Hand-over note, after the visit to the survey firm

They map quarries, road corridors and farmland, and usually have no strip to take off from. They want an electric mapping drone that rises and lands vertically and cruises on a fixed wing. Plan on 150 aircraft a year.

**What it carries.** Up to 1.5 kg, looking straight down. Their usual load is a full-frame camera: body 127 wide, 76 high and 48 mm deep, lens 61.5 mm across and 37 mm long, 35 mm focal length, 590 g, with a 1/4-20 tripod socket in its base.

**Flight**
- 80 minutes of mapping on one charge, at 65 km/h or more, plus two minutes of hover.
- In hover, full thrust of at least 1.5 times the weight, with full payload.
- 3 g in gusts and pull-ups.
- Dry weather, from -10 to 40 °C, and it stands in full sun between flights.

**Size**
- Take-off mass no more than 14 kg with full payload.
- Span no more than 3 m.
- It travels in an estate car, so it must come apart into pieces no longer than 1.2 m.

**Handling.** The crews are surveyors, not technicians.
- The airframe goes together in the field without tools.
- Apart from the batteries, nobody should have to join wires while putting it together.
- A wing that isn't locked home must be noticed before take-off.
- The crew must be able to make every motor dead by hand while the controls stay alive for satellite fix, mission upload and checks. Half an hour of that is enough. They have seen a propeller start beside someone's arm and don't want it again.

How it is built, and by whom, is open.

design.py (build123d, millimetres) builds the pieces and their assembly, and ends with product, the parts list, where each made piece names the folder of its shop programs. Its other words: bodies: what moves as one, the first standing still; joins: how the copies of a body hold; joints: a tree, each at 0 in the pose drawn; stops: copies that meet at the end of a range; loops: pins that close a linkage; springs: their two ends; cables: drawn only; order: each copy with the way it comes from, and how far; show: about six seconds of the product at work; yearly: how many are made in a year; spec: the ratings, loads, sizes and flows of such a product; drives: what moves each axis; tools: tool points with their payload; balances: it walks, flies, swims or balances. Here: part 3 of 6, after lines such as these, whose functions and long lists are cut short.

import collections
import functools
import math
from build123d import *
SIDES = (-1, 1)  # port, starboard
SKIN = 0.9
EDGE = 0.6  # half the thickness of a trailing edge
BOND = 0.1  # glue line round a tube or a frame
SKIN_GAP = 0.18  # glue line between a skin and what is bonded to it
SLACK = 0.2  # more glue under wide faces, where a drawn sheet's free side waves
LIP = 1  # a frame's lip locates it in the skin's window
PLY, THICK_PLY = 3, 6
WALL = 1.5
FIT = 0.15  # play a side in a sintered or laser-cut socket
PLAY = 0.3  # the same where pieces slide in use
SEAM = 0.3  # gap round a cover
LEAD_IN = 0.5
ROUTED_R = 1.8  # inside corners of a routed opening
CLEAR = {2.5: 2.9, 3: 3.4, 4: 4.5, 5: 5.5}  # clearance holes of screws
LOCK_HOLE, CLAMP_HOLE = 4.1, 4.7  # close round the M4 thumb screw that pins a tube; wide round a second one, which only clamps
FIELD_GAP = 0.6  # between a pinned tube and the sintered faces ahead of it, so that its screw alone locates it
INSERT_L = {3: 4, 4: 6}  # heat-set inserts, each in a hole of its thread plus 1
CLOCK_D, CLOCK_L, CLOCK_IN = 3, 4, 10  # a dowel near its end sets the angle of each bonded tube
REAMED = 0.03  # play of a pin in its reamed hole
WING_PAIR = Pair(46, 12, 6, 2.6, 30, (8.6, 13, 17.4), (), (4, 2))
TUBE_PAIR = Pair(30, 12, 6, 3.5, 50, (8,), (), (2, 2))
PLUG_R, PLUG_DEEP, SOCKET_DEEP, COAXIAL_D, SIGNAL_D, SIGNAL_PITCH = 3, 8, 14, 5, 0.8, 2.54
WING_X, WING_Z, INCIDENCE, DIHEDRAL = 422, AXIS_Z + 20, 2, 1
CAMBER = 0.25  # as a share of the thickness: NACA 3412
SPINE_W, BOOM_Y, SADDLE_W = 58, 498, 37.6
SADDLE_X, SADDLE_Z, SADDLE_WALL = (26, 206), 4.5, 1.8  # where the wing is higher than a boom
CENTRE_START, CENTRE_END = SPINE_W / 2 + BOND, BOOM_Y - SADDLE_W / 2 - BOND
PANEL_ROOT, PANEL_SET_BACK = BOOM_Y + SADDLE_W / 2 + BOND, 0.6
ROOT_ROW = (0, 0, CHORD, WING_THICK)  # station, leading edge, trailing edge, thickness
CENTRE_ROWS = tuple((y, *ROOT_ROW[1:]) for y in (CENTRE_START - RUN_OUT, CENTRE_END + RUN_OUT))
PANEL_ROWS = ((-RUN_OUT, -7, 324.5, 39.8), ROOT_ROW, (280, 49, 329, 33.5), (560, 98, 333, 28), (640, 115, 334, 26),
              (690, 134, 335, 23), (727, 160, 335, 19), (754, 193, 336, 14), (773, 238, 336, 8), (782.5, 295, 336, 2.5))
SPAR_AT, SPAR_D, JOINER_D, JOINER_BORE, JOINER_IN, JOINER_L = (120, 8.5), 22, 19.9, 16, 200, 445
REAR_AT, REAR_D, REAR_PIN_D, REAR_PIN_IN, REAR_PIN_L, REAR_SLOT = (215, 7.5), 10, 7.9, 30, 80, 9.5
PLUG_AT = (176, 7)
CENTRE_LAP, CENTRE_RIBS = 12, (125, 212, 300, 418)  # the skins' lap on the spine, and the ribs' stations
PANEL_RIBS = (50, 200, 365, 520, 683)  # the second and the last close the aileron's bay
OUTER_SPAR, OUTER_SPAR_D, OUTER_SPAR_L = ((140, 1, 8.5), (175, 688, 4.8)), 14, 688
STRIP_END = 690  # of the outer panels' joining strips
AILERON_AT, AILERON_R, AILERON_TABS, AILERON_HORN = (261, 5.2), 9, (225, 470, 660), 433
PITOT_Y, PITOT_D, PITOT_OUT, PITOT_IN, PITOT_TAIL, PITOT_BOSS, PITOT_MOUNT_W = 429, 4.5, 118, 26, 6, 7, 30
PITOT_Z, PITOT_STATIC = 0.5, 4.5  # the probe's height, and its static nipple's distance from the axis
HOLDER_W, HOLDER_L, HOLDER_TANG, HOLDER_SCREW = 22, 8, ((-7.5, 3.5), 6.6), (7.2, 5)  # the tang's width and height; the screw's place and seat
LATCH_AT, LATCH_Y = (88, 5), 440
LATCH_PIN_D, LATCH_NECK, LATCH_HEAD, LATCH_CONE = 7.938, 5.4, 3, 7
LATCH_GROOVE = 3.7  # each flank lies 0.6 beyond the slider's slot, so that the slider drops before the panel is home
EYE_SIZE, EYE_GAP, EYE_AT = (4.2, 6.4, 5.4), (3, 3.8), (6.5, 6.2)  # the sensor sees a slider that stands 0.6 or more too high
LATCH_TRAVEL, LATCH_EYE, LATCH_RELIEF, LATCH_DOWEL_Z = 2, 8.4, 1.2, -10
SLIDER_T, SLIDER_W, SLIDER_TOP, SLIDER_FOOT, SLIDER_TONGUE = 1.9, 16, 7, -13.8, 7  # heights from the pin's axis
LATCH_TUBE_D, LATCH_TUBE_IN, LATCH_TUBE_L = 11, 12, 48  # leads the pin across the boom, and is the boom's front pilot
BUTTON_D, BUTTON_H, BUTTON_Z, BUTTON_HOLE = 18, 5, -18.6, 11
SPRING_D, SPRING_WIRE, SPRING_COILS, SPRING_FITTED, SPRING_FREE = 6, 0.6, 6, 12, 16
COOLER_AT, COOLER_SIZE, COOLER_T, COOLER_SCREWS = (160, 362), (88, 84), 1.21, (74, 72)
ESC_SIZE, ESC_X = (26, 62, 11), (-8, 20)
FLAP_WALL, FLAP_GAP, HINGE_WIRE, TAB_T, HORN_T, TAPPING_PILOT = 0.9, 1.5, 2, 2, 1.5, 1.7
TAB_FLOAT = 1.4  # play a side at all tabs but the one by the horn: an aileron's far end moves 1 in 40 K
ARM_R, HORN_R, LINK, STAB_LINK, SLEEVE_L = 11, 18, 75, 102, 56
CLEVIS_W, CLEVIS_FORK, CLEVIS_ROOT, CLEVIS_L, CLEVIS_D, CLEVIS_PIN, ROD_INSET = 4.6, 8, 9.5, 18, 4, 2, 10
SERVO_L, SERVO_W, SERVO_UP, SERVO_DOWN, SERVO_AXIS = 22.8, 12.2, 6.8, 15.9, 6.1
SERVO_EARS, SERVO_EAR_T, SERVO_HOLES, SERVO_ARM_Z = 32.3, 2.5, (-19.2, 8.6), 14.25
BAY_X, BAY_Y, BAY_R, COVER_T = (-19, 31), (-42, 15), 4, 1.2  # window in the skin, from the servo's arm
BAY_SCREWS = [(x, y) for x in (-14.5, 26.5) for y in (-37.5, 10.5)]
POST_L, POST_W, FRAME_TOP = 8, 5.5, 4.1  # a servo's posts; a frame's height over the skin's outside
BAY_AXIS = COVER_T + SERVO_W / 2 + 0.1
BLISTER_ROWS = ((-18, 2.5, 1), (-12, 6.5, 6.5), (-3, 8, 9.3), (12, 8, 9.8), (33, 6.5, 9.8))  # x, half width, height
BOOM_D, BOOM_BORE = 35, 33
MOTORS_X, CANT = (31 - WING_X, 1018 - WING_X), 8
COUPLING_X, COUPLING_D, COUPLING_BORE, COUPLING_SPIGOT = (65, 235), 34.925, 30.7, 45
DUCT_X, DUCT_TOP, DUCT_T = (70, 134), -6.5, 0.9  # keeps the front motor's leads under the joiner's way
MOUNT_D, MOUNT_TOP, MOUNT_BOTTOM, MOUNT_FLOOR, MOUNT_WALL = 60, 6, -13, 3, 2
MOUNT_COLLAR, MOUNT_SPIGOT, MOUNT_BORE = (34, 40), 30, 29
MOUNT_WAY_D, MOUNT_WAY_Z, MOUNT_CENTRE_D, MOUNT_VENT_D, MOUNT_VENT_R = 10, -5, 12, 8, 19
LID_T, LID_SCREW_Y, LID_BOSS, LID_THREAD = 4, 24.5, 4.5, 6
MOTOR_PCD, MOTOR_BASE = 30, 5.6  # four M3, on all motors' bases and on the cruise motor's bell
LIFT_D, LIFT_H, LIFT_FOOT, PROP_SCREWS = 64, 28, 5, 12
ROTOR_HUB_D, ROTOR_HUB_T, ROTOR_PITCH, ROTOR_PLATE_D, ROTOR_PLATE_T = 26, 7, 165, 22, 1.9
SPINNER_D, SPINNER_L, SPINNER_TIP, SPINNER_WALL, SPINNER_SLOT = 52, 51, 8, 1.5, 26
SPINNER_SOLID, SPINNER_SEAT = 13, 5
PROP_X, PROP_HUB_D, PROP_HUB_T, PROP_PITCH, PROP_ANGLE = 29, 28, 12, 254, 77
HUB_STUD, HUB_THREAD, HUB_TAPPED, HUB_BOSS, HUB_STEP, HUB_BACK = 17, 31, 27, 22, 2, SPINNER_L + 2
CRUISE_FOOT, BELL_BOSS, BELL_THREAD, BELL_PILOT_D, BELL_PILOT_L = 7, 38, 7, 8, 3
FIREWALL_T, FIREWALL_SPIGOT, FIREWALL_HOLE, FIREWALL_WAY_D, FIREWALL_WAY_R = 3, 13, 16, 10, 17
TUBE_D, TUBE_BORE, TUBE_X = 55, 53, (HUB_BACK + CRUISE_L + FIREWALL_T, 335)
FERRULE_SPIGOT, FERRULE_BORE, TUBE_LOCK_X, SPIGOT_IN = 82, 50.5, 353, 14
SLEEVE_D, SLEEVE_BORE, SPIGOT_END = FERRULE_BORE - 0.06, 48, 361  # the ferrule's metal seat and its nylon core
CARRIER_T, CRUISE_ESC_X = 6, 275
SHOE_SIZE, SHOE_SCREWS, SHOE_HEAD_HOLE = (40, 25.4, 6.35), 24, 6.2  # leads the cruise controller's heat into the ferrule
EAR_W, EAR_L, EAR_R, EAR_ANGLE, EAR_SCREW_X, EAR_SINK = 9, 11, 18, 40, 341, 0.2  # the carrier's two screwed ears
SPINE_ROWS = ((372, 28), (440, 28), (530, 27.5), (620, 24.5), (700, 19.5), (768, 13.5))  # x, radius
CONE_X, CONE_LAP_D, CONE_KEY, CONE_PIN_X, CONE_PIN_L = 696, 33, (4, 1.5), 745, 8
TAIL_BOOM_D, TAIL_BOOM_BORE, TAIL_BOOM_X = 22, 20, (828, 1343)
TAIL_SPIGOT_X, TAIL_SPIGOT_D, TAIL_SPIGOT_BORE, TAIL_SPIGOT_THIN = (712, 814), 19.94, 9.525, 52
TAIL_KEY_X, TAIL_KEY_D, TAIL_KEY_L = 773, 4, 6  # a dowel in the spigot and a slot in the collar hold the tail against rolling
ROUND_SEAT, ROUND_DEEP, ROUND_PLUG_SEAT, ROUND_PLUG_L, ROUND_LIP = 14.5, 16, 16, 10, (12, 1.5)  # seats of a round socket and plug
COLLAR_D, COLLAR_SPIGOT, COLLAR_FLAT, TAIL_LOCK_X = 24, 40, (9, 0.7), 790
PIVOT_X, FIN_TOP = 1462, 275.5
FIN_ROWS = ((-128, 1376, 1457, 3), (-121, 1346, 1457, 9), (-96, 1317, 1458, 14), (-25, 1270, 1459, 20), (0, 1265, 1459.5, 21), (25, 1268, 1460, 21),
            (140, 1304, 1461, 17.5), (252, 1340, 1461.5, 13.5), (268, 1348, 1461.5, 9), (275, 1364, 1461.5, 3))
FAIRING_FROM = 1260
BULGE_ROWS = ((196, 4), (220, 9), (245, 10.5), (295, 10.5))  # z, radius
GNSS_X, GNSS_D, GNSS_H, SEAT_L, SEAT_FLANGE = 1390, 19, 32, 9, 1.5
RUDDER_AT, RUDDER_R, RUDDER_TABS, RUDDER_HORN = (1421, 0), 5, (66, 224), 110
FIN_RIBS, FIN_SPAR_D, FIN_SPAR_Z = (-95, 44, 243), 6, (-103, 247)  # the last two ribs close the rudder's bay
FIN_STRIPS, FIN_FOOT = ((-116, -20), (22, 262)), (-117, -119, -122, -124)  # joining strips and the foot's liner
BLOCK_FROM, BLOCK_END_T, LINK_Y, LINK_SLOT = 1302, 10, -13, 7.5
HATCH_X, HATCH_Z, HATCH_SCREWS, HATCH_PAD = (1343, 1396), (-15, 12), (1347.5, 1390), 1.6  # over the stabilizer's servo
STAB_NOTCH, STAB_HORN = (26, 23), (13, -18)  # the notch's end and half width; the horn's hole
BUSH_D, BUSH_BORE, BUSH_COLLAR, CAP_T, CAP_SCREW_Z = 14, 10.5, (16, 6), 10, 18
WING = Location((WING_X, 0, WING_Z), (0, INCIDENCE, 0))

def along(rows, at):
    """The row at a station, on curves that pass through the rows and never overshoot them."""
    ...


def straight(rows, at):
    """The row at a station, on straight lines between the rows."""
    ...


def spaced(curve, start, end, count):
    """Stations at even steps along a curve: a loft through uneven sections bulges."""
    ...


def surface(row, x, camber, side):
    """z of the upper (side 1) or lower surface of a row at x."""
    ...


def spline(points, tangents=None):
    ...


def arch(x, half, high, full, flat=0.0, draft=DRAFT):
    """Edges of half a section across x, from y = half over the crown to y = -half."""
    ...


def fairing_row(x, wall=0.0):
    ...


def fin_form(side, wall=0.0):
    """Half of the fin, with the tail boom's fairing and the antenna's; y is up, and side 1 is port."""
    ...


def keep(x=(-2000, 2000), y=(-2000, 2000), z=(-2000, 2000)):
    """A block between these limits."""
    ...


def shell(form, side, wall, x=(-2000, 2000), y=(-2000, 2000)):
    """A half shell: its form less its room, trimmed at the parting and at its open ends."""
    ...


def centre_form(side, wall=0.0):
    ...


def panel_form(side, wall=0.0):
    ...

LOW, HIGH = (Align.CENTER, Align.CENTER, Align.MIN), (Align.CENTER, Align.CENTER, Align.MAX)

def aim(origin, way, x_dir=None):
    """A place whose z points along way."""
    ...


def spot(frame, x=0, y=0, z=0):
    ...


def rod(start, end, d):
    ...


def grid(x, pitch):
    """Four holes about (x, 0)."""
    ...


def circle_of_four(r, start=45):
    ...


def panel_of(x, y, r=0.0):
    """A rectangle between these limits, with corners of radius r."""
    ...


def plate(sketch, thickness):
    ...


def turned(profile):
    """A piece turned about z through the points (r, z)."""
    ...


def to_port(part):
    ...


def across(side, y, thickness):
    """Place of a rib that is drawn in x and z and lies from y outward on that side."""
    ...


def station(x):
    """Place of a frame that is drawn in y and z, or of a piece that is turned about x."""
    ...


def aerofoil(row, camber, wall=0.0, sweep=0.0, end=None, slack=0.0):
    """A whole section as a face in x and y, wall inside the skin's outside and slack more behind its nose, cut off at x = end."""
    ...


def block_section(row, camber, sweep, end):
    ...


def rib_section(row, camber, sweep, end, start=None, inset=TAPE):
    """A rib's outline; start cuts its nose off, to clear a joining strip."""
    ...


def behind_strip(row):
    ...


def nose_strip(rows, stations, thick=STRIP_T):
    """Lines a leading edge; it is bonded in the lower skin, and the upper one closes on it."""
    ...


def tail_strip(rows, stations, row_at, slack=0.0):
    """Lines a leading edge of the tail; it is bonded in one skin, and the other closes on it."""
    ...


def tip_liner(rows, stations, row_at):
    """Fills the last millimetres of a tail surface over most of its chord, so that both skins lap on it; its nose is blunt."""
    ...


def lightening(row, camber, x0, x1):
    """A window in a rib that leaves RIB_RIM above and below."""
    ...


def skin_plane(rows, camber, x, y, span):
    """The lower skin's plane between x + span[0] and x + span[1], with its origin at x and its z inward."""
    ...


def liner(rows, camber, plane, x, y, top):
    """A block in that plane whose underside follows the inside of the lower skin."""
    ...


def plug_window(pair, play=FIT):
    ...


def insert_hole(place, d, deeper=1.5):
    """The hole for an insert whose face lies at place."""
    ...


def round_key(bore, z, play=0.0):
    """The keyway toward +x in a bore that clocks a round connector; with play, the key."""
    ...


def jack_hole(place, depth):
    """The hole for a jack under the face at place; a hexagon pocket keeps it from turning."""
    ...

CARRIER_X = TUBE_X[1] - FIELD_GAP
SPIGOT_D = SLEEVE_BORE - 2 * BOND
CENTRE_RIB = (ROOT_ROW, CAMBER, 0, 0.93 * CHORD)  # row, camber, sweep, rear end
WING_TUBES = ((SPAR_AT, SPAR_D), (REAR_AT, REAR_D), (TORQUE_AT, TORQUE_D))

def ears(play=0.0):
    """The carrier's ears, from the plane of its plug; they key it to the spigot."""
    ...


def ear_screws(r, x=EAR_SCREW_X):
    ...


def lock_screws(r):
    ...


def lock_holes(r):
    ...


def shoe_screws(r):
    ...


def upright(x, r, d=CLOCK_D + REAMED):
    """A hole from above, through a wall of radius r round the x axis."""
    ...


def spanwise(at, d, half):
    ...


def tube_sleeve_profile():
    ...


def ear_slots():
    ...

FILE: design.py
def make_tube_sleeve():
    """Bonded in the spine's nose; the motor tube's ferrule slides on it. Drawn about z."""
    with BuildPart() as sleeve:
        add(turned(tube_sleeve_profile()))
        add([*ear_slots(), *[rod(place.position, spot(place, z=-4), d) for place, d in lock_holes(SLEEVE_D / 2)]], mode=Mode.SUBTRACT)
    return sleeve.part


TUBE_INSERTS = lock_screws(SPIGOT_D / 2 - FIT)


def make_tube_spigot():
    """Bonded in the sleeve, which traps its inserts, with the thumb screws in to line them up; holds the motor tube's socket. Drawn about z."""
    front, r = TUBE_X[1], SPIGOT_D / 2
    with BuildPart() as spigot:
        add(turned([(0, front), (r, front), (r, SPIGOT_END - LEAD_IN), (r - LEAD_IN, SPIGOT_END), (r - WALL, SPIGOT_END), (r - WALL, front + 3), (0, front + 3)]))
        add([Pos(0, 0, front) * plate(plug_window(TUBE_PAIR, WALL), SOCKET_DEEP - 4), *[rod(spot(place, z=-0.8), spot(place, z=-9), 11) for place in TUBE_INSERTS]])
        add([Pos(0, 0, front) * plate(plug_window(TUBE_PAIR), SOCKET_DEEP + 1), *[insert_hole(place, 4, 4) for place in TUBE_INSERTS], *ear_slots()], mode=Mode.SUBTRACT)
    return spigot.part


def make_centre_top_skin():
    return shell(centre_form, 1, SKIN, y=(CENTRE_START, CENTRE_END))


COOLER = skin_plane(CENTRE_ROWS, CAMBER, *COOLER_AT, (-COOLER_SIZE[0] / 2, COOLER_SIZE[0] / 2))


def cooler_window(play=0.0):
    return panel_of((-COOLER_SIZE[0] / 2 - play, COOLER_SIZE[0] / 2 + play), (-COOLER_SIZE[1] / 2 - play, COOLER_SIZE[1] / 2 + play), 4 + max(play, 0))


def centre_cuts():
    return [Pos(*COOLER_AT) * cooler_window(SEAM + LIP + BOND), Pos(LATCH_AT[0], LATCH_Y) * Face(Wire.make_circle(BUTTON_HOLE / 2))]


def trimmed(skin, cuts):
    with BuildPart() as part:
        add(skin)
        add([Pos(0, 0, -50) * plate(cut, 100) for cut in cuts], mode=Mode.SUBTRACT)
    return part.part


@functools.cache
def make_starboard_centre_skin():
    return trimmed(shell(centre_form, -1, SKIN, y=(CENTRE_START, CENTRE_END)), centre_cuts())


def make_port_centre_skin():
    return to_port(make_starboard_centre_skin())


CENTRE_STRIP = (SPINE_W / 2 + CENTRE_LAP + LEAD_IN, CENTRE_END - THICK_PLY - LEAD_IN)
INNER_RIB = (*CENTRE_RIB, behind_strip(ROOT_ROW))


def make_centre_strip():
    return nose_strip(CENTRE_ROWS, CENTRE_STRIP, WALL)


def root_rib(thickness, holes, windows, shape, *cuts):
    with BuildPart() as rib:
        with BuildSketch():
            add(rib_section(*shape))
            for at, d in holes:
                with Locations(at):
                    Circle(d / 2, mode=Mode.SUBTRACT)
            add([*[lightening(*shape[:2], *x) for x in windows], *cuts], mode=Mode.SUBTRACT)
        extrude(amount=thickness)
    return rib.part


SPAR_HOLES = [(at, d + 2 * BOND) for at, d in WING_TUBES]
ROOT_WINDOWS = [(24, 70), (228, 250)]


def wing_window(play=FIT):
    return Pos(*PLUG_AT) * plug_window(WING_PAIR, play)


def make_centre_rib():
    return root_rib(PLY, SPAR_HOLES, [(20, 41), (79, 103), (137, 204), ROOT_WINDOWS[1]], INNER_RIB)


def make_centre_end_rib():
    return root_rib(THICK_PLY, SPAR_HOLES + [(LATCH_AT, LATCH_TUBE_D + 2 * PLAY)], ROOT_WINDOWS[1:], CENTRE_RIB, wing_window())


def make_cooler_frame():
    with BuildPart() as frame:
        add(liner(CENTRE_ROWS, CAMBER, COOLER, (-COOLER_SIZE[0] / 2 - 5, COOLER_SIZE[0] / 2 + 5), (-COOLER_SIZE[1] / 2 - 5, COOLER_SIZE[1] / 2 + 5), FRAME_TOP))
        extrude(cooler_window(SEAM + LIP), amount=2)
        add([Pos(0, 0, -1) * plate(cooler_window(SEAM), COOLER_T + 1), plate(cooler_window(-6), 5)], mode=Mode.SUBTRACT)
        with Locations((0, 0, COOLER_T)), Locations(*grid(0, COOLER_SCREWS)):
            Cylinder(4.4, INSERT_L[3] + 0.4, align=LOW)
            Cylinder(2, 6, align=LOW, mode=Mode.SUBTRACT)
    return frame.part


def make_cooling_plate():
    with BuildPart() as cooler:
        with BuildSketch():
            add(cooler_window())
            with Locations(*grid(0, COOLER_SCREWS)):
                Circle(CLEAR[3] / 2, mode=Mode.SUBTRACT)
        extrude(amount=COOLER_T)
    return cooler.part


# Wing latch: drawn about the pin's axis at its groove, y outboard

LATCH = {s: WING * Pos(LATCH_AT[0], s * LATCH_Y, LATCH_AT[1]) * Rot(0, 0, 90 - 90 * s) for s in SIDES}
LATCH_PIN_END = PANEL_ROOT + PANEL_RIBS[0] + 6 - LATCH_Y


def make_latch_housing():
    reach, half = CENTRE_END - THICK_PLY - LATCH_Y, SLIDER_W / 2 + 3
    with BuildPart() as housing:
        add([keep((-half, half), (-6, 6), (SLIDER_FOOT, SLIDER_TOP + SPRING_FITTED + 2)), rod((0, 0, 0), (0, reach, 0), LATCH_TUBE_D + 3.5),
             keep((-half, half), (reach - 2, reach), (-11, 15))])
        add([keep((-SLIDER_W / 2 - PLAY, SLIDER_W / 2 + PLAY), (-SLIDER_T / 2 - PLAY, SLIDER_T / 2 + PLAY), (-20, SLIDER_TOP + LATCH_TRAVEL + 0.5)),
             rod((0, 0, -20), (0, 0, SLIDER_TOP + SPRING_FITTED), SPRING_D + 0.8), rod((0, -7, 0), (0, reach + 1, 0), LATCH_PIN_D + 2 * PLAY),
             rod((0, reach + THICK_PLY - LATCH_TUBE_IN - 1, 0), (0, reach + 1, 0), LATCH_TUBE_D + 2 * PLAY), rod((0, -7, LATCH_DOWEL_Z), (0, 7, LATCH_DOWEL_Z), 2.05)], mode=Mode.SUBTRACT)
        add(keep((EYE_AT[0] - EYE_SIZE[0] / 2, half), (-EYE_SIZE[1] / 2 - BOND, EYE_SIZE[1] / 2 + BOND), (EYE_AT[1] - BOND, EYE_AT[1] + EYE_SIZE[2] + BOND)), mode=Mode.SUBTRACT)
    return housing.part


def make_latch_slider():
    """Drawn in x and z; the top of its eye lies in the pin's groove."""
    with BuildPart() as slider:
        with BuildSketch():
            add([panel_of((-SLIDER_W / 2, SLIDER_W / 2), (SLIDER_FOOT + 0.5, SLIDER_TOP), 1), panel_of((-1.9, 1.9), (0, SLIDER_TOP + 5), 0.8),
                 panel_of((-SLIDER_TONGUE / 2, SLIDER_TONGUE / 2), (BUTTON_Z - 3.5, 0), 0.5)])
            with Locations((0, (LATCH_NECK - LATCH_EYE - LATCH_RELIEF) / 2 + 0.05)):  # pressed right in, the eye clears the pin above and below
                SlotOverall(LATCH_EYE + LATCH_RELIEF, LATCH_EYE, rotation=90, mode=Mode.SUBTRACT)
            with Locations((0, LATCH_DOWEL_Z - LATCH_TRAVEL / 2)):
                SlotOverall(2 + LATCH_TRAVEL + 0.1, 2 + 2 * PLAY, rotation=90, mode=Mode.SUBTRACT)
        extrude(amount=SLIDER_T)
    return slider.part


def make_latch_button():
    with BuildPart() as button:
        Cylinder(BUTTON_D / 2, BUTTON_H, align=HIGH)
        fillet(button.edges().group_by(Axis.Z)[0], 2.5)
        Box(SLIDER_TONGUE + 2 * BOND, SLIDER_T + 2 * BOND, 3.6, align=HIGH, mode=Mode.SUBTRACT)
    return button.part


def latch_pin_profile():
    r, g = LATCH_PIN_D / 2, LATCH_GROOVE / 2
    tip = -g - LATCH_HEAD - LATCH_CONE
    return [(0, tip), (1.2, tip), (r, tip + LATCH_CONE), (r, -g), (LATCH_NECK / 2, -g), (LATCH_NECK / 2, g), (r, g),
            (r, LATCH_PIN_END - LEAD_IN), (r - LEAD_IN, LATCH_PIN_END), (0, LATCH_PIN_END)]


def make_latch_pin():
    return turned(latch_pin_profile())


# Control surfaces: drawn about their hinge lines, y along the span

def bay_outline(grow=0.0):
    return panel_of((BAY_X[0] - grow, BAY_X[1] + grow), (BAY_Y[0] - grow, BAY_Y[1] + grow), BAY_R + grow)


class Flap:
    """An aileron or the rudder, with the bay of its servo in the lower or starboard skin."""

    def __init__(self, rows, camber, at, r, ribs, tabs, horn):
        self.rows, self.camber, self.at, self.r, self.tabs, self.horn = rows, camber, at, r, tabs, horn
        self.span = (ribs[0] + PLY, ribs[1])
        self.edge = at[0] - r / 2 - 1  # where the skins end
        self.web = at[0] - r - 1.5  # the web's rear face
        self.hinge = Pos(at[0], 0, at[1])
        self.bay = skin_plane(rows, camber, at[0] - LINK, horn, BAY_X)

    def cut(self):
        return panel_of((self.edge, self.at[0] + 100), self.span, ROUTED_R)

    def window(self):
        return Pos(self.bay.position.X, self.horn) * bay_outline(LIP + BOND)


AILERON = Flap(PANEL_ROWS, CAMBER, AILERON_AT, AILERON_R, PANEL_RIBS[1::3], AILERON_TABS, AILERON_HORN)
RUDDER = Flap(FIN_ROWS, 0, RUDDER_AT, RUDDER_R, FIN_RIBS[1:], RUDDER_TABS, RUDDER_HORN)
HORN_FOOT = (6, 22)


def flap_section(flap, y, wall):
    r, tip = flap.r - wall, Vector(along(flap.rows, y)[2] - flap.at[0], y, -flap.at[1])
    edge = 0.2 if wall else EDGE
    if wall:
        back = 1 - (wall + edge - EDGE) / (flap.r - EDGE)
        tip = Vector(tip.X * back, y, tip.Z * back)
    corners = [tip + Vector(0, 0, s * edge) for s in (1, -1)]
    turns = [math.atan2(c.Z, c.X) + s * math.acos(r / math.hypot(c.X, c.Z)) for c, s in zip(corners, (1, -1))]
    top, bottom = (Vector(r * math.cos(t), y, r * math.sin(t)) for t in turns)
    return Wire([Edge.make_three_point_arc(bottom, (-r, y, 0), top), *Wire.make_polygon([top, *corners, bottom], close=False).edges()])


def control_surface(flap):
    ends = (flap.span[0] + FLAP_GAP, flap.span[1] - FLAP_GAP)
    with BuildPart() as part:
        add(Solid.make_loft([flap_section(flap, y, 0) for y in ends], ruled=True))
        walls = sorted([(ends[0], ends[0] + 2), (ends[1] - 2, ends[1]), *[(y - 4, y + 4) for y in (*flap.tabs, flap.horn)]])
        add([Solid.make_loft([flap_section(flap, y, FLAP_WALL) for y in (a[1], b[0])], ruled=True) for a, b in zip(walls, walls[1:])], mode=Mode.SUBTRACT)
        with BuildSketch() as notch:
            Circle(flap.r / 4 + 1.9)
            Polygon((0, 0), (-1, 14), (-14, 14), (-14, -14), (-1, -14), align=None)
        locating = min(flap.tabs, key=lambda y: abs(y - flap.horn))
        slots = [(y, TAB_T + 2 * (PLAY if y == locating else TAB_FLOAT)) for y in flap.tabs]
        add([across(1, y - slot / 2, slot) * plate(notch.sketch, slot) for y, slot in slots], mode=Mode.SUBTRACT)
        add([rod((0, ends[0] - 1, 0), (0, ends[1] + 1, 0), HINGE_WIRE + 0.1),
             rod((flap.r + 4.5, ends[0] - 1, -flap.at[1] / 5), (flap.r + 4.5, ends[1] + 1, -flap.at[1] / 5), flap.r / 2 + 1.5),  # lets the powder out
             keep((HORN_FOOT[0] - BOND, HORN_FOOT[1] + BOND), (flap.horn - HORN_T / 2 - BOND, flap.horn + HORN_T / 2 + BOND), (-20, BOND))], mode=Mode.SUBTRACT)
    return part.part


def hinge_tab(flap):
    """Drawn in x and z; its tongue is bonded in the web."""
    web, r = flap.web - flap.at[0], flap.r / 4 + 1.4
    with BuildPart() as tab:
        with BuildSketch():
            Circle(r)
            add([panel_of((web, 0), (-r, r)), panel_of((web - PLY - 4, 0), (0.8 - r, r - 0.8))])
            Circle(HINGE_WIRE / 2 + 0.1, mode=Mode.SUBTRACT)
        extrude(amount=TAB_T)
    return tab.part


def flap_web(flap):
    """Drawn in y and z; closes the bay ahead of the surface."""
    ys = [flap.span[0] + (flap.span[1] - flap.span[0]) * k / 6 for k in range(7)]
    top, bottom = ([Vector(y, surface(along(flap.rows, y), flap.web, flap.camber, s) - s * (SKIN + SKIN_GAP)) for y in ys] for s in (1, -1))
    with BuildPart() as web:
        with BuildSketch():
            add(Face(Wire([spline(bottom), Edge.make_line(bottom[-1], top[-1]), spline(top[::-1]), Edge.make_line(top[0], bottom[0])])))
            with Locations(*[(y, flap.at[1]) for y in flap.tabs]):
                Rectangle(TAB_T + 2 * BOND, flap.r / 2 + 1.2 + 2 * BOND, mode=Mode.SUBTRACT)
        extrude(amount=PLY, dir=(0, 0, 1))
    return web.part


def make_horn():
    """Drawn in x and z about the hinge line."""
    with BuildPart() as horn:
        with BuildSketch():
            Polygon((HORN_FOOT[0], 0), (HORN_FOOT[0], -10), (-1.8, 2.4 - HORN_R), (1.3, -2.7 - HORN_R), (HORN_FOOT[1], -10.5), (HORN_FOOT[1], 0), align=None)
            with Locations((0, -HORN_R)):
                Circle(3)
                Circle((CLEVIS_PIN + REAMED) / 2, mode=Mode.SUBTRACT)
        extrude(amount=HORN_T)
    return horn.part


SERVO_POSTS = ((-SERVO_AXIS - FIT - POST_W, -SERVO_AXIS - FIT), (SERVO_L - SERVO_AXIS + FIT, SERVO_L - SERVO_AXIS + FIT + POST_W))


def servo_frame(flap):
    """Bonded inside the skin; the cover, which carries the servo, is screwed to it."""
    opening = panel_of((SERVO_POSTS[0][0] - 1.5, BAY_X[1] - 3), (-SERVO_ARM_Z - SERVO_DOWN - 2, 6), 1)
    with BuildPart() as frame:
        add(liner(flap.rows, flap.camber, flap.bay, (BAY_X[0] - 4, BAY_X[1] + 4), (BAY_Y[0] - 4, BAY_Y[1] + 4), FRAME_TOP))
        extrude(bay_outline(LIP), amount=2)
        add([rod((x, y, 2), (x, y, 7.5), 6) for x, y in BAY_SCREWS])
        add([Pos(0, 0, -3) * plate(bay_outline(), COVER_T + 3), plate(opening, 9), *[rod((x, y, 0), (x, y, 9), TAPPING_PILOT) for x, y in BAY_SCREWS]], mode=Mode.SUBTRACT)
    return frame.part

@functools.cache
def make_starboard_servo_cover():
    def blister(wall, rows):
        return Solid.make_loft([Wire([*arch(x, half - wall, wall - high, 2.3), *Wire.make_polygon(
            [(x, wall - half, 0), (x, wall - half, 0.6 + 2 * wall), (x, half - wall, 0.6 + 2 * wall), (x, half - wall, 0)], close=False).edges()])
            for x, half, high in (along(BLISTER_ROWS, v) for v in rows)])
    with BuildPart() as cover:
        extrude(bay_outline(-SEAM), amount=COVER_T)
        add(blister(0, range(BLISTER_ROWS[0][0], BAY_X[1] + 2, 5)) & keep((-30, BAY_X[1] - 2)))
        add(blister(1, range(BLISTER_ROWS[0][0] + 3, BAY_X[1] + 5, 5)) & keep(z=(-20, 5)), mode=Mode.SUBTRACT)
        with Locations(*BAY_SCREWS):
            Cylinder(1.2, 2 * COVER_T, mode=Mode.SUBTRACT)
        add([keep(x, (-SERVO_ARM_Z - POST_L, -SERVO_ARM_Z), (COVER_T, BAY_AXIS + 3.5)) for x in SERVO_POSTS])  # the servo's ears are screwed to these
        add([rod((-x, -SERVO_ARM_Z, BAY_AXIS), (-x, -SERVO_ARM_Z - POST_L, BAY_AXIS), TAPPING_PILOT) for x in SERVO_HOLES], mode=Mode.SUBTRACT)
    return cover.part


def make_port_servo_cover():
    return to_port(make_starboard_servo_cover())


# Outer panels

PITOT_X = along(PANEL_ROWS, PITOT_Y)[1]


def pitot_notch():
    return panel_of((PITOT_X - 10, PITOT_X + HOLDER_L + SEAM), (PITOT_Y - HOLDER_W / 2 - SEAM, PITOT_Y + HOLDER_W / 2 + SEAM), ROUTED_R)


def panel_cuts(side, hand):
    """What is routed out of an outer panel's upper (side 1) or lower skin, as drawn for starboard."""
    return [AILERON.cut()] + [AILERON.window()] * (side < 0) + [pitot_notch()] * (hand < 0)


@functools.cache
def panel_skin(side):
    return trimmed(shell(panel_form, side, SKIN, y=(0, 1000)), panel_cuts(side, 1))


def make_starboard_top_skin():
    return panel_skin(1)


def make_starboard_bottom_skin():
    return panel_skin(-1)


def make_port_top_skin():
    return to_port(trimmed(panel_skin(1), [pitot_notch()]))


def make_port_bottom_skin():
    return to_port(trimmed(panel_skin(-1), [pitot_notch()]))


def outer_spar_at(y):
    return tuple(straight([(p[1], p[0], p[2]) for p in OUTER_SPAR], y)[1:])


def in_panel(at, y):
    """Where a pin that runs square to the centre wing crosses the panel's station y."""
    return at[0], at[1] - y * math.tan(math.radians(DIHEDRAL))


PIN_HOLES = [(SPAR_AT, JOINER_D + 2 * BOND), (LATCH_AT, LATCH_PIN_D + 2 * BOND)]
SWEEP = PANEL_ROWS[2][1] / PANEL_ROWS[2][0]
ROOT_RIB = (along(PANEL_ROWS, THICK_PLY), CAMBER, SWEEP, CENTRE_RIB[3])


def make_panel_root_rib():
    """The boom's rear pin sets the incidence; its slot takes up errors of pitch."""
    with BuildSketch() as slot:
        with Locations(in_panel(REAR_AT, THICK_PLY / 2)):
            SlotOverall(REAR_SLOT, REAR_PIN_D + 2 * BOND)
    return root_rib(THICK_PLY, PIN_HOLES + [(outer_spar_at(PLY + 0.5), OUTER_SPAR_D + 0.36)], ROOT_WINDOWS, ROOT_RIB, wing_window(), slot.sketch)


def panel_rib_shape(k):
    y = PANEL_RIBS[k] + PLY / 2
    row, sweep = along(PANEL_ROWS, y + PLY / 2), along(PANEL_ROWS, y + 1)[1] - along(PANEL_ROWS, y)[1]
    return row, CAMBER, sweep, AILERON.web - PLY if AILERON.span[0] < y < AILERON.span[1] else row[2] - 20, behind_strip(row)


def make_panel_rib(k):
    y, shape = PANEL_RIBS[k] + PLY / 2, panel_rib_shape(k)
    row, spar = shape[0], outer_spar_at(y)
    holes = [(in_panel(at, y), d + 0.05) for at, d in PIN_HOLES[:(2, 1, 0, 0, 0)[k]]] + [(spar, OUTER_SPAR_D + 0.45)]
    windows = [(row[1] + 22, min(at[0] - d / 2 for at, d in holes) - 6), (spar[0] + 13, AILERON.web - 14)]
    with BuildPart() as rib:
        with BuildSketch():
            add(rib_section(*shape))
            for at, d in holes:
                with Locations(at):
                    Circle(d / 2, mode=Mode.SUBTRACT)
            add([lightening(row, CAMBER, *x) for x in windows if x[1] - x[0] > 15], mode=Mode.SUBTRACT)
        extrude(amount=PLY)
    return rib.part


def inner_strip(end):
    return nose_strip(PANEL_ROWS, spaced(lambda v: (v,), THICK_PLY + LEAD_IN, end, 5))


def make_starboard_inner_strip():
    return inner_strip(PITOT_Y + PITOT_MOUNT_W / 2)


@functools.cache
def make_starboard_outer_strip():
    return nose_strip(PANEL_ROWS, spaced(lambda v: (v,), PITOT_Y + PITOT_MOUNT_W / 2 + LEAD_IN, STRIP_END, 10))


def make_port_inner_strip():
    return to_port(inner_strip(PITOT_Y - PITOT_MOUNT_W / 2 - LEAD_IN))


def make_port_outer_strip():
    return to_port(make_starboard_outer_strip())


def make_aileron_web():
    return flap_web(AILERON)


@functools.cache
def make_starboard_aileron():
    return control_surface(AILERON)


def make_port_aileron():
    return to_port(make_starboard_aileron())


def make_aileron_hinge_tab():
    return hinge_tab(AILERON)


@functools.cache
def make_starboard_servo_frame():
    return servo_frame(AILERON)


def make_port_servo_frame():
    return to_port(make_starboard_servo_frame())


PROBE = Pos(PITOT_X, PITOT_Y, PITOT_Z)  # as drawn for starboard


def holder_plan(play=0.0):
    return Pos(0, 0, -20) * plate(panel_of((-10, HOLDER_L), (-HOLDER_W / 2 - play, HOLDER_W / 2 + play), ROUTED_R - SEAM + play), 40)


def holder_tang(play=0.0):
    (inboard, outboard_), height = HOLDER_TANG
    return keep((HOLDER_L - 1, PITOT_IN - PITOT_TAIL + 5 * play), (inboard - play, outboard_ + play), (-height / 2 - play, height / 2 + play))


def holder_screw(x, d):
    return rod((x[0], HOLDER_SCREW[0], 0), (x[1], HOLDER_SCREW[0], 0), d)


def make_pitot_mount():
    """Bonded in the port leading edge; both hoses come out through the tang's opening."""
    wires = [across(1, y, 0) * block_section(along(PANEL_ROWS, y), CAMBER, SWEEP, PITOT_X + PITOT_IN - PITOT_TAIL).outer_wire() for y in (PITOT_Y - PITOT_MOUNT_W / 2, PITOT_Y + PITOT_MOUNT_W / 2)]
    with BuildPart() as mount:
        add(Solid.make_loft(wires, ruled=True))
        add([PROBE * cut for cut in (holder_plan(SEAM), holder_tang(FIT), holder_screw((0, PITOT_IN), TAPPING_PILOT))], mode=Mode.SUBTRACT)
    return to_port(mount.part)


def make_pitot_holder():
    """A piece of the leading edge with the probe bonded in it. With one screw out it draws forward, and the hoses follow on their slack."""
    wires = [across(1, y, 0) * aerofoil(along(PANEL_ROWS, y), CAMBER, end=PITOT_X + 2 * HOLDER_L).outer_wire() for y in (PITOT_Y - PITOT_MOUNT_W / 2, PITOT_Y + PITOT_MOUNT_W / 2)]
    with BuildPart() as holder:
        add(Solid.make_loft(wires, ruled=True))
        add(PROBE * holder_plan(), mode=Mode.INTERSECT)
        add([PROBE * holder_tang(), PROBE * rod((-6, 0, 0), (4, 0, 0), PITOT_BOSS)])
        chamfer(holder.faces().sort_by(Axis.X)[-1].edges(), LEAD_IN)
        add([PROBE * cut for cut in (rod((-7, 0, 0), (PITOT_IN, 0, 0), PITOT_D + 2 * BOND), holder_screw((-7, HOLDER_SCREW[1]), 4.8), holder_screw((0, PITOT_IN), 2.4))], mode=Mode.SUBTRACT)
    return to_port(holder.part)


# Lift booms

WING_ON_BOOM = Rot(0, INCIDENCE, 0)
BOOM_SPIGOT_D = BOOM_BORE - 1.5 * BOND
COUPLING_HOLES = [(SPAR_AT, JOINER_D + 0.1), (REAR_AT, REAR_PIN_D + 0.1), (LATCH_AT, LATCH_TUBE_D + 0.1)]
COUPLING_DOWELS = (COUPLING_X[0] - CLOCK_IN, COUPLING_X[1] + CLOCK_IN)


def joint_cuts(play):
    """The ways of joiner, pins and plugs across a boom."""
    return [WING_ON_BOOM * cut for cut in (*[spanwise(at, d + 2 * play, 30) for at, d in COUPLING_HOLES],
                                           across(1, -30, 60) * plate(wing_window(BOND + play), 60))]


def coupling_profile():
    (front, rear), r, seat, bore = COUPLING_X, COUPLING_D / 2, BOOM_SPIGOT_D / 2, COUPLING_BORE / 2
    first, last = front - COUPLING_SPIGOT, rear + COUPLING_SPIGOT
    return [(bore, first), (seat - LEAD_IN, first), (seat, first + LEAD_IN), (seat, front), (r, front),
            (r, rear), (seat, rear), (seat, last - LEAD_IN), (seat - LEAD_IN, last), (bore, last)]


def make_boom_coupling():
    with BuildPart() as coupling:
        add(station(0) * turned(coupling_profile()))
        add([*joint_cuts(0), *[upright(x, BOOM_D / 2) for x in COUPLING_DOWELS]], mode=Mode.SUBTRACT)
    return coupling.part


def make_wire_duct():
    """Bonded in the coupling's bottom."""
    r = COUPLING_BORE / 2 - BOND
    with BuildPart() as duct:
        with BuildSketch(Plane.YZ.offset(DUCT_X[0])):
            Circle(r)
            add(panel_of((-r, r), (DUCT_TOP, r)), mode=Mode.SUBTRACT)
            offset(amount=-DUCT_T, mode=Mode.SUBTRACT)
        extrude(amount=DUCT_X[1] - DUCT_X[0])
    return duct.part


def saddle_form(wall=0.0):
    r = SADDLE_W / 2

    def section(x):
        wing = surface(ROOT_ROW, x, CAMBER, 1) - x * math.tan(math.radians(INCIDENCE))
        crown = (wing ** 14 + r ** 14) ** (1 / 14)  # blends the wing's back into the boom's
        return Wire([*arch(x, r - wall, crown - wall, 2.05 + (crown - r) / 5, draft=1), Edge.make_line((x, wall - r, 0), (x, r - wall, 0))])

    return Solid.make_loft([section(x) for x in spaced(lambda v: (v,), *SADDLE_X, 14)])


def saddle_seat(beyond=1):
    return rod((SADDLE_X[0] - beyond, 0, 0), (SADDLE_X[1] + beyond, 0, 0), BOOM_D + 2 * BOND)


def make_boom_saddle():
    """A moulded cap that sits on a boom, and fills the gap between the centre wing and an outer panel."""
    with BuildPart() as saddle:
        add(saddle_form())
        add([keep(z=(-1, SADDLE_Z)), saddle_seat(), *joint_cuts(FIT)], mode=Mode.SUBTRACT)
        add(saddle_form(SADDLE_WALL), mode=Mode.SUBTRACT)
    return saddle.part


def mount_outline():
    with BuildSketch() as outline:
        Circle(MOUNT_D / 2)
        add(panel_of((0, MOUNT_COLLAR[0]), (-BOOM_D / 2, BOOM_D / 2)))
        fillet(outline.vertices().filter_by(lambda v: 1 < v.X < MOUNT_D / 2), 5)
    return outline.sketch


def mount_pocket():
    with BuildSketch() as pocket:
        Circle(MOUNT_D / 2 - MOUNT_WALL)
        with GridLocations(0, 2 * LID_SCREW_Y, 1, 2):
            Circle(LID_BOSS, mode=Mode.SUBTRACT)
        fillet(pocket.vertices().filter_by(lambda v: abs(v.Y) > LID_SCREW_Y and abs(v.X) < 2 * LID_BOSS), 3.5)
    return pocket.sketch


MOUNT_END = MOUNT_COLLAR[1] + MOUNT_SPIGOT
MOUNT_VENTS = [(-MOUNT_VENT_R, 0), (MOUNT_VENT_R, 0)]
MOUNT_DOWELS = [Rot(s * CANT, 0, 0) * Pos(MOUNT_COLLAR[1] + CLOCK_IN, 0, 0) for s in SIDES]  # one hole for each hand of the cant


def make_motor_mount():
    """The motor stands on the z axis; the spigot points along x into the boom."""
    with BuildPart() as mount:
        add(Pos(0, 0, MOUNT_BOTTOM) * plate(mount_outline(), MOUNT_TOP - MOUNT_BOTTOM))
        add(station(0) * turned([(0, MOUNT_COLLAR[0]), (BOOM_D / 2, MOUNT_COLLAR[0]), (BOOM_D / 2, MOUNT_COLLAR[1]), (BOOM_SPIGOT_D / 2, MOUNT_COLLAR[1]),
                                 (BOOM_SPIGOT_D / 2, MOUNT_END - LEAD_IN), (BOOM_SPIGOT_D / 2 - LEAD_IN, MOUNT_END), (0, MOUNT_END)]))
        add([Pos(0, 0, MOUNT_BOTTOM) * plate(mount_pocket(), MOUNT_TOP - MOUNT_FLOOR - MOUNT_BOTTOM),
             rod((MOUNT_COLLAR[1] - 2, 0, 0), (MOUNT_END, 0, 0), MOUNT_BORE), rod((20, 0, MOUNT_WAY_Z), (MOUNT_END, 0, MOUNT_WAY_Z), MOUNT_WAY_D)], mode=Mode.SUBTRACT)
        with Locations((0, 0, MOUNT_TOP)):
            for places, d in (([(0, 0)], MOUNT_CENTRE_D), (circle_of_four(MOTOR_PCD / 2), CLEAR[3]), (MOUNT_VENTS, MOUNT_VENT_D)):
                with Locations(*places):
                    Cylinder(d / 2, MOUNT_FLOOR, align=HIGH, mode=Mode.SUBTRACT)
        add([rod((0, s * LID_SCREW_Y, MOUNT_BOTTOM), (0, s * LID_SCREW_Y, MOUNT_BOTTOM + depth), d)
             for s in SIDES for d, depth in ((2.5, LID_THREAD + 1), (2.05, LID_THREAD + 3))], mode=Mode.SUBTRACT)
        add([place * upright(0, BOOM_D / 2) for place in MOUNT_DOWELS], mode=Mode.SUBTRACT)
    return mount.part


def make_mount_lid():
    with BuildPart() as lid:
        Cylinder(MOUNT_D / 2, LID_T, align=HIGH)
        fillet(lid.edges().group_by(Axis.Z)[0], LID_T - 1)
        with BuildSketch():
            Circle(MOUNT_D / 2 - 4)
            add([panel_of((-6, 6), (s * (LID_SCREW_Y - 5), s * MOUNT_D), 3) for s in SIDES], mode=Mode.SUBTRACT)
        extrude(amount=WALL - LID_T, mode=Mode.SUBTRACT)
        with Locations(*[aim((0, s * LID_SCREW_Y, -LID_T), (0, 0, -1)) for s in SIDES]):
            CounterBoreHole(CLEAR[2.5] / 2, 2.7, LID_T - 2, LID_T)
        with GridLocations(7, 0, 3, 1):
            Box(2.5, 22, 3 * LID_T, mode=Mode.SUBTRACT)  # air for the motor
    return lid.part


def make_rotor_plate():
    with BuildPart() as washer:
        with BuildSketch():
            Circle(ROTOR_PLATE_D / 2)
            with GridLocations(PROP_SCREWS, 0, 2, 1):
                Circle(CLEAR[3] / 2, mode=Mode.SUBTRACT)
        extrude(amount=ROTOR_PLATE_T)
    return washer.part


# Cruise drive: turned about z, which is the thrust line's x

TUBE_SPIGOT_D = TUBE_BORE - 1.5 * BOND
SPINNER_BORE = SPINNER_D - 2 * SPINNER_WALL - 0.6


def spinner_radius(x):
    return SPINNER_TIP / 2 + (SPINNER_D - SPINNER_TIP) / 2 * math.sin(0.4 * math.pi * x / SPINNER_L) / math.sin(0.4 * math.pi)


def spinner_arcs():
    """Three points (r, z) on the outside, and three on the inside up to the seat for the hub."""
    seat = SPINNER_L - HUB_STEP - 1
    return ([(spinner_radius(x), x) for x in (0, SPINNER_L / 2, SPINNER_L)],
            [(spinner_radius(SPINNER_SOLID) - 2, SPINNER_SOLID), (spinner_radius(31) - 1.8, 31), (SPINNER_BORE / 2, seat)])


def make_spinner():
    outside, inside = spinner_arcs()
    with BuildPart() as spinner:
        with BuildSketch(Plane.XZ):
            with BuildLine():
                ThreePointArc(*outside)
                Polyline(outside[2], (SPINNER_BORE / 2, SPINNER_L), inside[2])
                ThreePointArc(*inside)
                Polyline(inside[0], (CLEAR[3] / 2, SPINNER_SOLID), (CLEAR[3] / 2, SPINNER_SEAT), (3, SPINNER_SEAT), (3, 0), outside[0])
            make_face()
        revolve(axis=Axis.Z)
        add(keep(y=(-SPINNER_SLOT / 2, SPINNER_SLOT / 2), z=(PROP_X - 2, 60)), mode=Mode.SUBTRACT)  # for the blades
    return spinner.part


HUB_SEAT = PROP_X + PROP_HUB_T


def hub_outline():
    step = SPINNER_L - HUB_STEP
    return [(3.2, HUB_STUD), (4, HUB_STUD + 0.8), (4, HUB_SEAT), (HUB_BOSS / 2, HUB_SEAT), (HUB_BOSS / 2, step), (SPINNER_BORE / 2 - 0.04, step),
            (SPINNER_BORE / 2 - 0.04, SPINNER_L), (SPINNER_D / 2, SPINNER_L), (SPINNER_D / 2, HUB_BACK)]


HUB_RECESS = HUB_BACK - BELL_PILOT_L - LEAD_IN


def make_propeller_hub():
    """Centred on the bell's pilot, and bolted to it."""
    with BuildPart() as hub:
        add(turned([(0, HUB_TAPPED + 2), (1.25, HUB_TAPPED + 2), (1.25, HUB_TAPPED), (1.5, HUB_TAPPED), (1.5, HUB_STUD), *hub_outline(),
                    (BELL_PILOT_D / 2 + LEAD_IN, HUB_BACK), (BELL_PILOT_D / 2, HUB_BACK - LEAD_IN), (BELL_PILOT_D / 2, HUB_RECESS), (0, HUB_RECESS)]))
        add([rod((x, y, SPINNER_L - HUB_STEP), (x, y, HUB_BACK), CLEAR[3]) for x, y in circle_of_four(MOTOR_PCD / 2)], mode=Mode.SUBTRACT)
    return hub.part


def firewall_profile():
    front, seat, end = TUBE_X[0] - FIREWALL_T, TUBE_SPIGOT_D / 2, TUBE_X[0] + FIREWALL_SPIGOT
    return [(FIREWALL_HOLE / 2, front), (TUBE_D / 2 - LEAD_IN, front), (TUBE_D / 2, front + LEAD_IN), (TUBE_D / 2, TUBE_X[0]), (seat, TUBE_X[0]),
            (seat, end - LEAD_IN), (seat - LEAD_IN, end), (FERRULE_BORE / 2, end), (FERRULE_BORE / 2, TUBE_X[0]), (FIREWALL_HOLE / 2, TUBE_X[0])]


FIREWALL_HOLES = [(at, d) for r, start, d in ((MOTOR_PCD / 2, 45, CLEAR[3]), (FIREWALL_WAY_R, 0, FIREWALL_WAY_D)) for at in circle_of_four(r, start)]


def make_firewall():
    """The motor's base is screwed to its front; the leads go aft through the upper hole."""
    with BuildPart() as firewall:
        add(turned(firewall_profile()))
        add([rod((*at, TUBE_X[0] - FIREWALL_T), (*at, TUBE_X[0]), d) for at, d in FIREWALL_HOLES], mode=Mode.SUBTRACT)
    return firewall.part


def ferrule_profile():
    front, end, seat, bore = TUBE_X[1] - FERRULE_SPIGOT, SPINE_ROWS[0][0] - FIELD_GAP, TUBE_SPIGOT_D / 2, FERRULE_BORE / 2
    return [(bore, front), (seat - LEAD_IN, front), (seat, front + LEAD_IN), (seat, TUBE_X[1]), (TUBE_D / 2, TUBE_X[1]), (TUBE_D / 2, end),
            (bore + LEAD_IN, end), (bore, end - LEAD_IN)]


def make_tube_ferrule():
    with BuildPart() as ferrule:
        add(turned(ferrule_profile()))
        add([rod(place.position, spot(place, z=-4), d) for place, d in (*lock_holes(TUBE_D / 2), *[(place, CLEAR[3]) for place in shoe_screws(TUBE_D / 2)])], mode=Mode.SUBTRACT)
        with Locations(*ear_screws(TUBE_D / 2)):
            CounterSinkHole(CLEAR[3] / 2, CLEAR[3] + EAR_SINK, 4, 90)
    return ferrule.part


EAR_FACE = FERRULE_BORE / 2 - BOND / 2
SHOE_Z = EAR_FACE - SHOE_SIZE[2]


def make_controller_carrier():
    """Screwed in the ferrule; carries the plug and, between two rails, the cruise controller."""
    rail = ESC_SIZE[0] / 2 + BOND
    with BuildPart() as carrier:
        add([ear & rod((0, 0, -CARRIER_T), (0, 0, EAR_L), 2 * EAR_FACE) for ear in ears()])
        add([insert_hole(place, 3, 1) for place in ear_screws(EAR_FACE - BOND, EAR_SCREW_X - CARRIER_X)], mode=Mode.SUBTRACT)
        with BuildSketch():
            Circle(FERRULE_BORE / 2 - PLAY)
            add(plug_window(TUBE_PAIR), mode=Mode.SUBTRACT)
            with GridLocations(0, 31, 1, 2):
                Circle(6, mode=Mode.SUBTRACT)  # finger holds
        extrude(amount=-CARRIER_T)
        add([keep((s * rail, s * (rail + 2)), (SHOE_Z - ESC_SIZE[2], SHOE_Z - 3), (CRUISE_ESC_X - CARRIER_X, 1 - CARRIER_T)) for s in SIDES])
    return carrier.part


def make_controller_shoe():
    """The controller is bonded to its flat; two screws draw its crown against the ferrule's bore, with heat paste between."""
    length, width, thick = SHOE_SIZE
    with BuildPart() as shoe:
        Box(length, width, thick, align=LOW)
        add(rod((-length, 0, -SHOE_Z), (length, 0, -SHOE_Z), 2 * EAR_FACE), mode=Mode.INTERSECT)
        with GridLocations(SHOE_SCREWS, 0, 2, 1):
            Cylinder(1.5, thick, align=LOW, mode=Mode.SUBTRACT)
    return shoe.part


# Tail

def tail_spigot_profile():
    (front, end), r, bore, wide = TAIL_SPIGOT_X, TAIL_SPIGOT_D / 2, TAIL_SPIGOT_BORE / 2, ROUND_SEAT / 2
    return [(wide, front), (r - LEAD_IN, front), (r, front + LEAD_IN), (r, end - 1), (r - 1, end),
            (wide, end), (wide, end - ROUND_DEEP), (bore, end - ROUND_DEEP), (bore, front + TAIL_SPIGOT_THIN), (wide, front + TAIL_SPIGOT_THIN)]


SPIGOT_KEYWAY = (TAIL_SPIGOT_X[0] + TAIL_SPIGOT_THIN, TAIL_SPIGOT_X[1] - ROUND_DEEP)
COLLAR_LIP = (TAIL_SPIGOT_X[1] + PLAY, TAIL_SPIGOT_X[1] + PLAY + ROUND_LIP[1])
COLLAR_FRONT, COLLAR_SLOT, COLLAR_SEAT = SPINE_ROWS[-1][0] + FIELD_GAP, TAIL_KEY_D + 2 * REAMED, COLLAR_D / 2 - COLLAR_FLAT[1]
BOOM_DOWELS = (TAIL_BOOM_X[0] + CLOCK_IN, TAIL_BOOM_X[1] - CLOCK_IN)


def make_tail_spigot():
    with BuildPart() as spigot:
        add(turned(tail_spigot_profile()))
        add([rod((0, 0, x), (0, COLLAR_D, x), d) for x, d in ((TAIL_LOCK_X, 4), (TAIL_KEY_X, TAIL_KEY_D + REAMED), (CONE_PIN_X, CLOCK_D + REAMED))], mode=Mode.SUBTRACT)
        add(round_key(TAIL_SPIGOT_BORE, SPIGOT_KEYWAY), mode=Mode.SUBTRACT)
    return spigot.part


def tail_collar_profile():
    front, shoulder, end = COLLAR_FRONT, TAIL_BOOM_X[0], TAIL_BOOM_X[0] + COLLAR_SPIGOT
    r, bore, spigot, seat, lip = COLLAR_D / 2, TAIL_BOOM_BORE / 2, TAIL_BOOM_BORE / 2 - 0.75 * BOND, ROUND_PLUG_SEAT / 2, ROUND_LIP[0] / 2
    return [(bore + LEAD_IN, front), (r, front), (r, shoulder), (spigot, shoulder), (spigot, end - LEAD_IN), (spigot - LEAD_IN, end), (seat, end),
            (seat, COLLAR_LIP[1]), (lip, COLLAR_LIP[1]), (lip, COLLAR_LIP[0]), (bore, COLLAR_LIP[0]), (bore, front + LEAD_IN)]


def make_tail_collar():
    """Slides on the tail spigot, and is bonded in the boom. The plug goes in from behind, against the keyed lip."""
    with BuildPart() as collar:
        add(turned(tail_collar_profile()))
        add([rod((0, 0, x), (0, COLLAR_D, x), d) for x, d in ((TAIL_LOCK_X, LOCK_HOLE), (BOOM_DOWELS[0], CLOCK_D + REAMED))], mode=Mode.SUBTRACT)
        with BuildSketch(Plane.XZ):
            with Locations((0, COLLAR_FRONT)):
                SlotCenterToCenter(2 * (TAIL_KEY_X + 1 - COLLAR_FRONT), COLLAR_SLOT, rotation=90)
        extrude(amount=-COLLAR_D, mode=Mode.SUBTRACT)
        add([keep(y=(COLLAR_SEAT, COLLAR_D), z=[TAIL_LOCK_X + s * COLLAR_FLAT[0] / 2 for s in SIDES]), round_key(ROUND_LIP[0], COLLAR_LIP)], mode=Mode.SUBTRACT)
    return collar.part


def hatch_window(inset=0.0):
    return panel_of((HATCH_X[0] + inset, HATCH_X[1] - inset), (HATCH_Z[0] + inset, HATCH_Z[1] - inset), BAY_R - inset)


def fin_cuts(side):
    return [RUDDER.cut(), Pos(PIVOT_X, 0) * Face(Wire.make_circle(BUSH_D / 2 + 0.5)), RUDDER.window() if side < 0 else hatch_window()]


HATCH_SEATS = [(x, round(fairing_row(x)[1] + 0.3, 1)) for x in HATCH_SCREWS]  # where the screws' heads bear, to port


def make_servo_hatch():
    with BuildPart() as hatch:
        add(shell(fin_form, 1, SKIN, x=HATCH_X, y=HATCH_Z))
        extrude(hatch_window(SEAM), amount=40, mode=Mode.INTERSECT)
        for x, out in HATCH_SEATS:
            with Locations((x, 0, out)):
                Cylinder(2.3, HATCH_PAD, align=HIGH)
                Cylinder(1.2, HATCH_PAD, align=HIGH, mode=Mode.SUBTRACT)
    return hatch.part


def fin_skin(side):
    return trimmed(shell(fin_form, side, SKIN, x=(FAIRING_FROM, PIVOT_X), y=(-200, FIN_TOP - BOND)), fin_cuts(side))


def make_port_fin_skin():
    return fin_skin(1)


def make_starboard_fin_skin():
    return fin_skin(-1)


def fin_rib_shape(k):
    y = FIN_RIBS[k] + PLY * (FIN_RIBS[k] > 0)
    row = along(FIN_ROWS, y)
    return row, 0, along(FIN_ROWS, y + 0.5)[1] - along(FIN_ROWS, y - 0.5)[1], row[2] - 18, behind_strip(along(FIN_ROWS, y)) + 1


def make_lower_fin_strip():
    return tail_strip(FIN_ROWS, spaced(lambda v: (v,), *FIN_STRIPS[0], 12), along)


def make_upper_fin_strip():
    return tail_strip(FIN_ROWS, spaced(lambda v: (v,), *FIN_STRIPS[1], 24), along)


def make_fin_foot():
    return tip_liner(FIN_ROWS, FIN_FOOT, along)


def make_fin_rib(k):
    with BuildPart() as rib:
        with BuildSketch():
            add(rib_section(*fin_rib_shape(k)))
            with Locations((GNSS_X, 0), (GNSS_X - 18, 0)):  # the spar, and the cables beside it
                Circle(FIN_SPAR_D / 2 + BOND, mode=Mode.SUBTRACT)
        extrude(amount=PLY)
    return rib.part


def make_rudder_post():
    return flap_web(RUDDER)


def make_rudder():
    return control_surface(RUDDER)


def make_rudder_hinge_tab():
    return hinge_tab(RUDDER)


def make_rudder_servo_frame():
    return servo_frame(RUDDER)


def make_antenna_seat():
    r = BULGE_ROWS[-1][1]
    with BuildPart() as seat:
        Cylinder(r, SEAT_FLANGE, align=LOW)
        Cylinder(r - SKIN - SKIN_GAP - SLACK, SEAT_L, align=HIGH)
        add(jack_hole(Pos(0, 0, SEAT_FLANGE), SEAT_L + SEAT_FLANGE), mode=Mode.SUBTRACT)
    return seat.part


def fairing_section(x, inset):
    """The fairing's outline across x, on the thrust line."""
    high, wide, full = fairing_row(x, inset)
    return Rot(90, 0, 0) * Wire(arch(x, high, wide, full) + arch(x, high, -wide, full))


STAB_SERVO = aim((PIVOT_X + STAB_HORN[0] - STAB_LINK, LINK_Y + SERVO_ARM_Z, 0), (0, -1, 0), (1, 0, 0))
CAP_SCREWS = [aim((PIVOT_X, 0, s * CAP_SCREW_Z), (1, 0, 0)) for s in SIDES]


def bearing_cuts():
    """The bush's seat, half in the block and half in the cap, and the way of the pushrod."""
    return [spanwise((PIVOT_X, 0), BUSH_D, 30), spanwise((PIVOT_X, 0), BUSH_COLLAR[0] + 0.6, BUSH_COLLAR[1] / 2 + BOND),
            keep((PIVOT_X - 30, PIVOT_X + 30), (LINK_Y - LINK_SLOT / 2, LINK_Y + LINK_SLOT / 2), (-40, -3))]
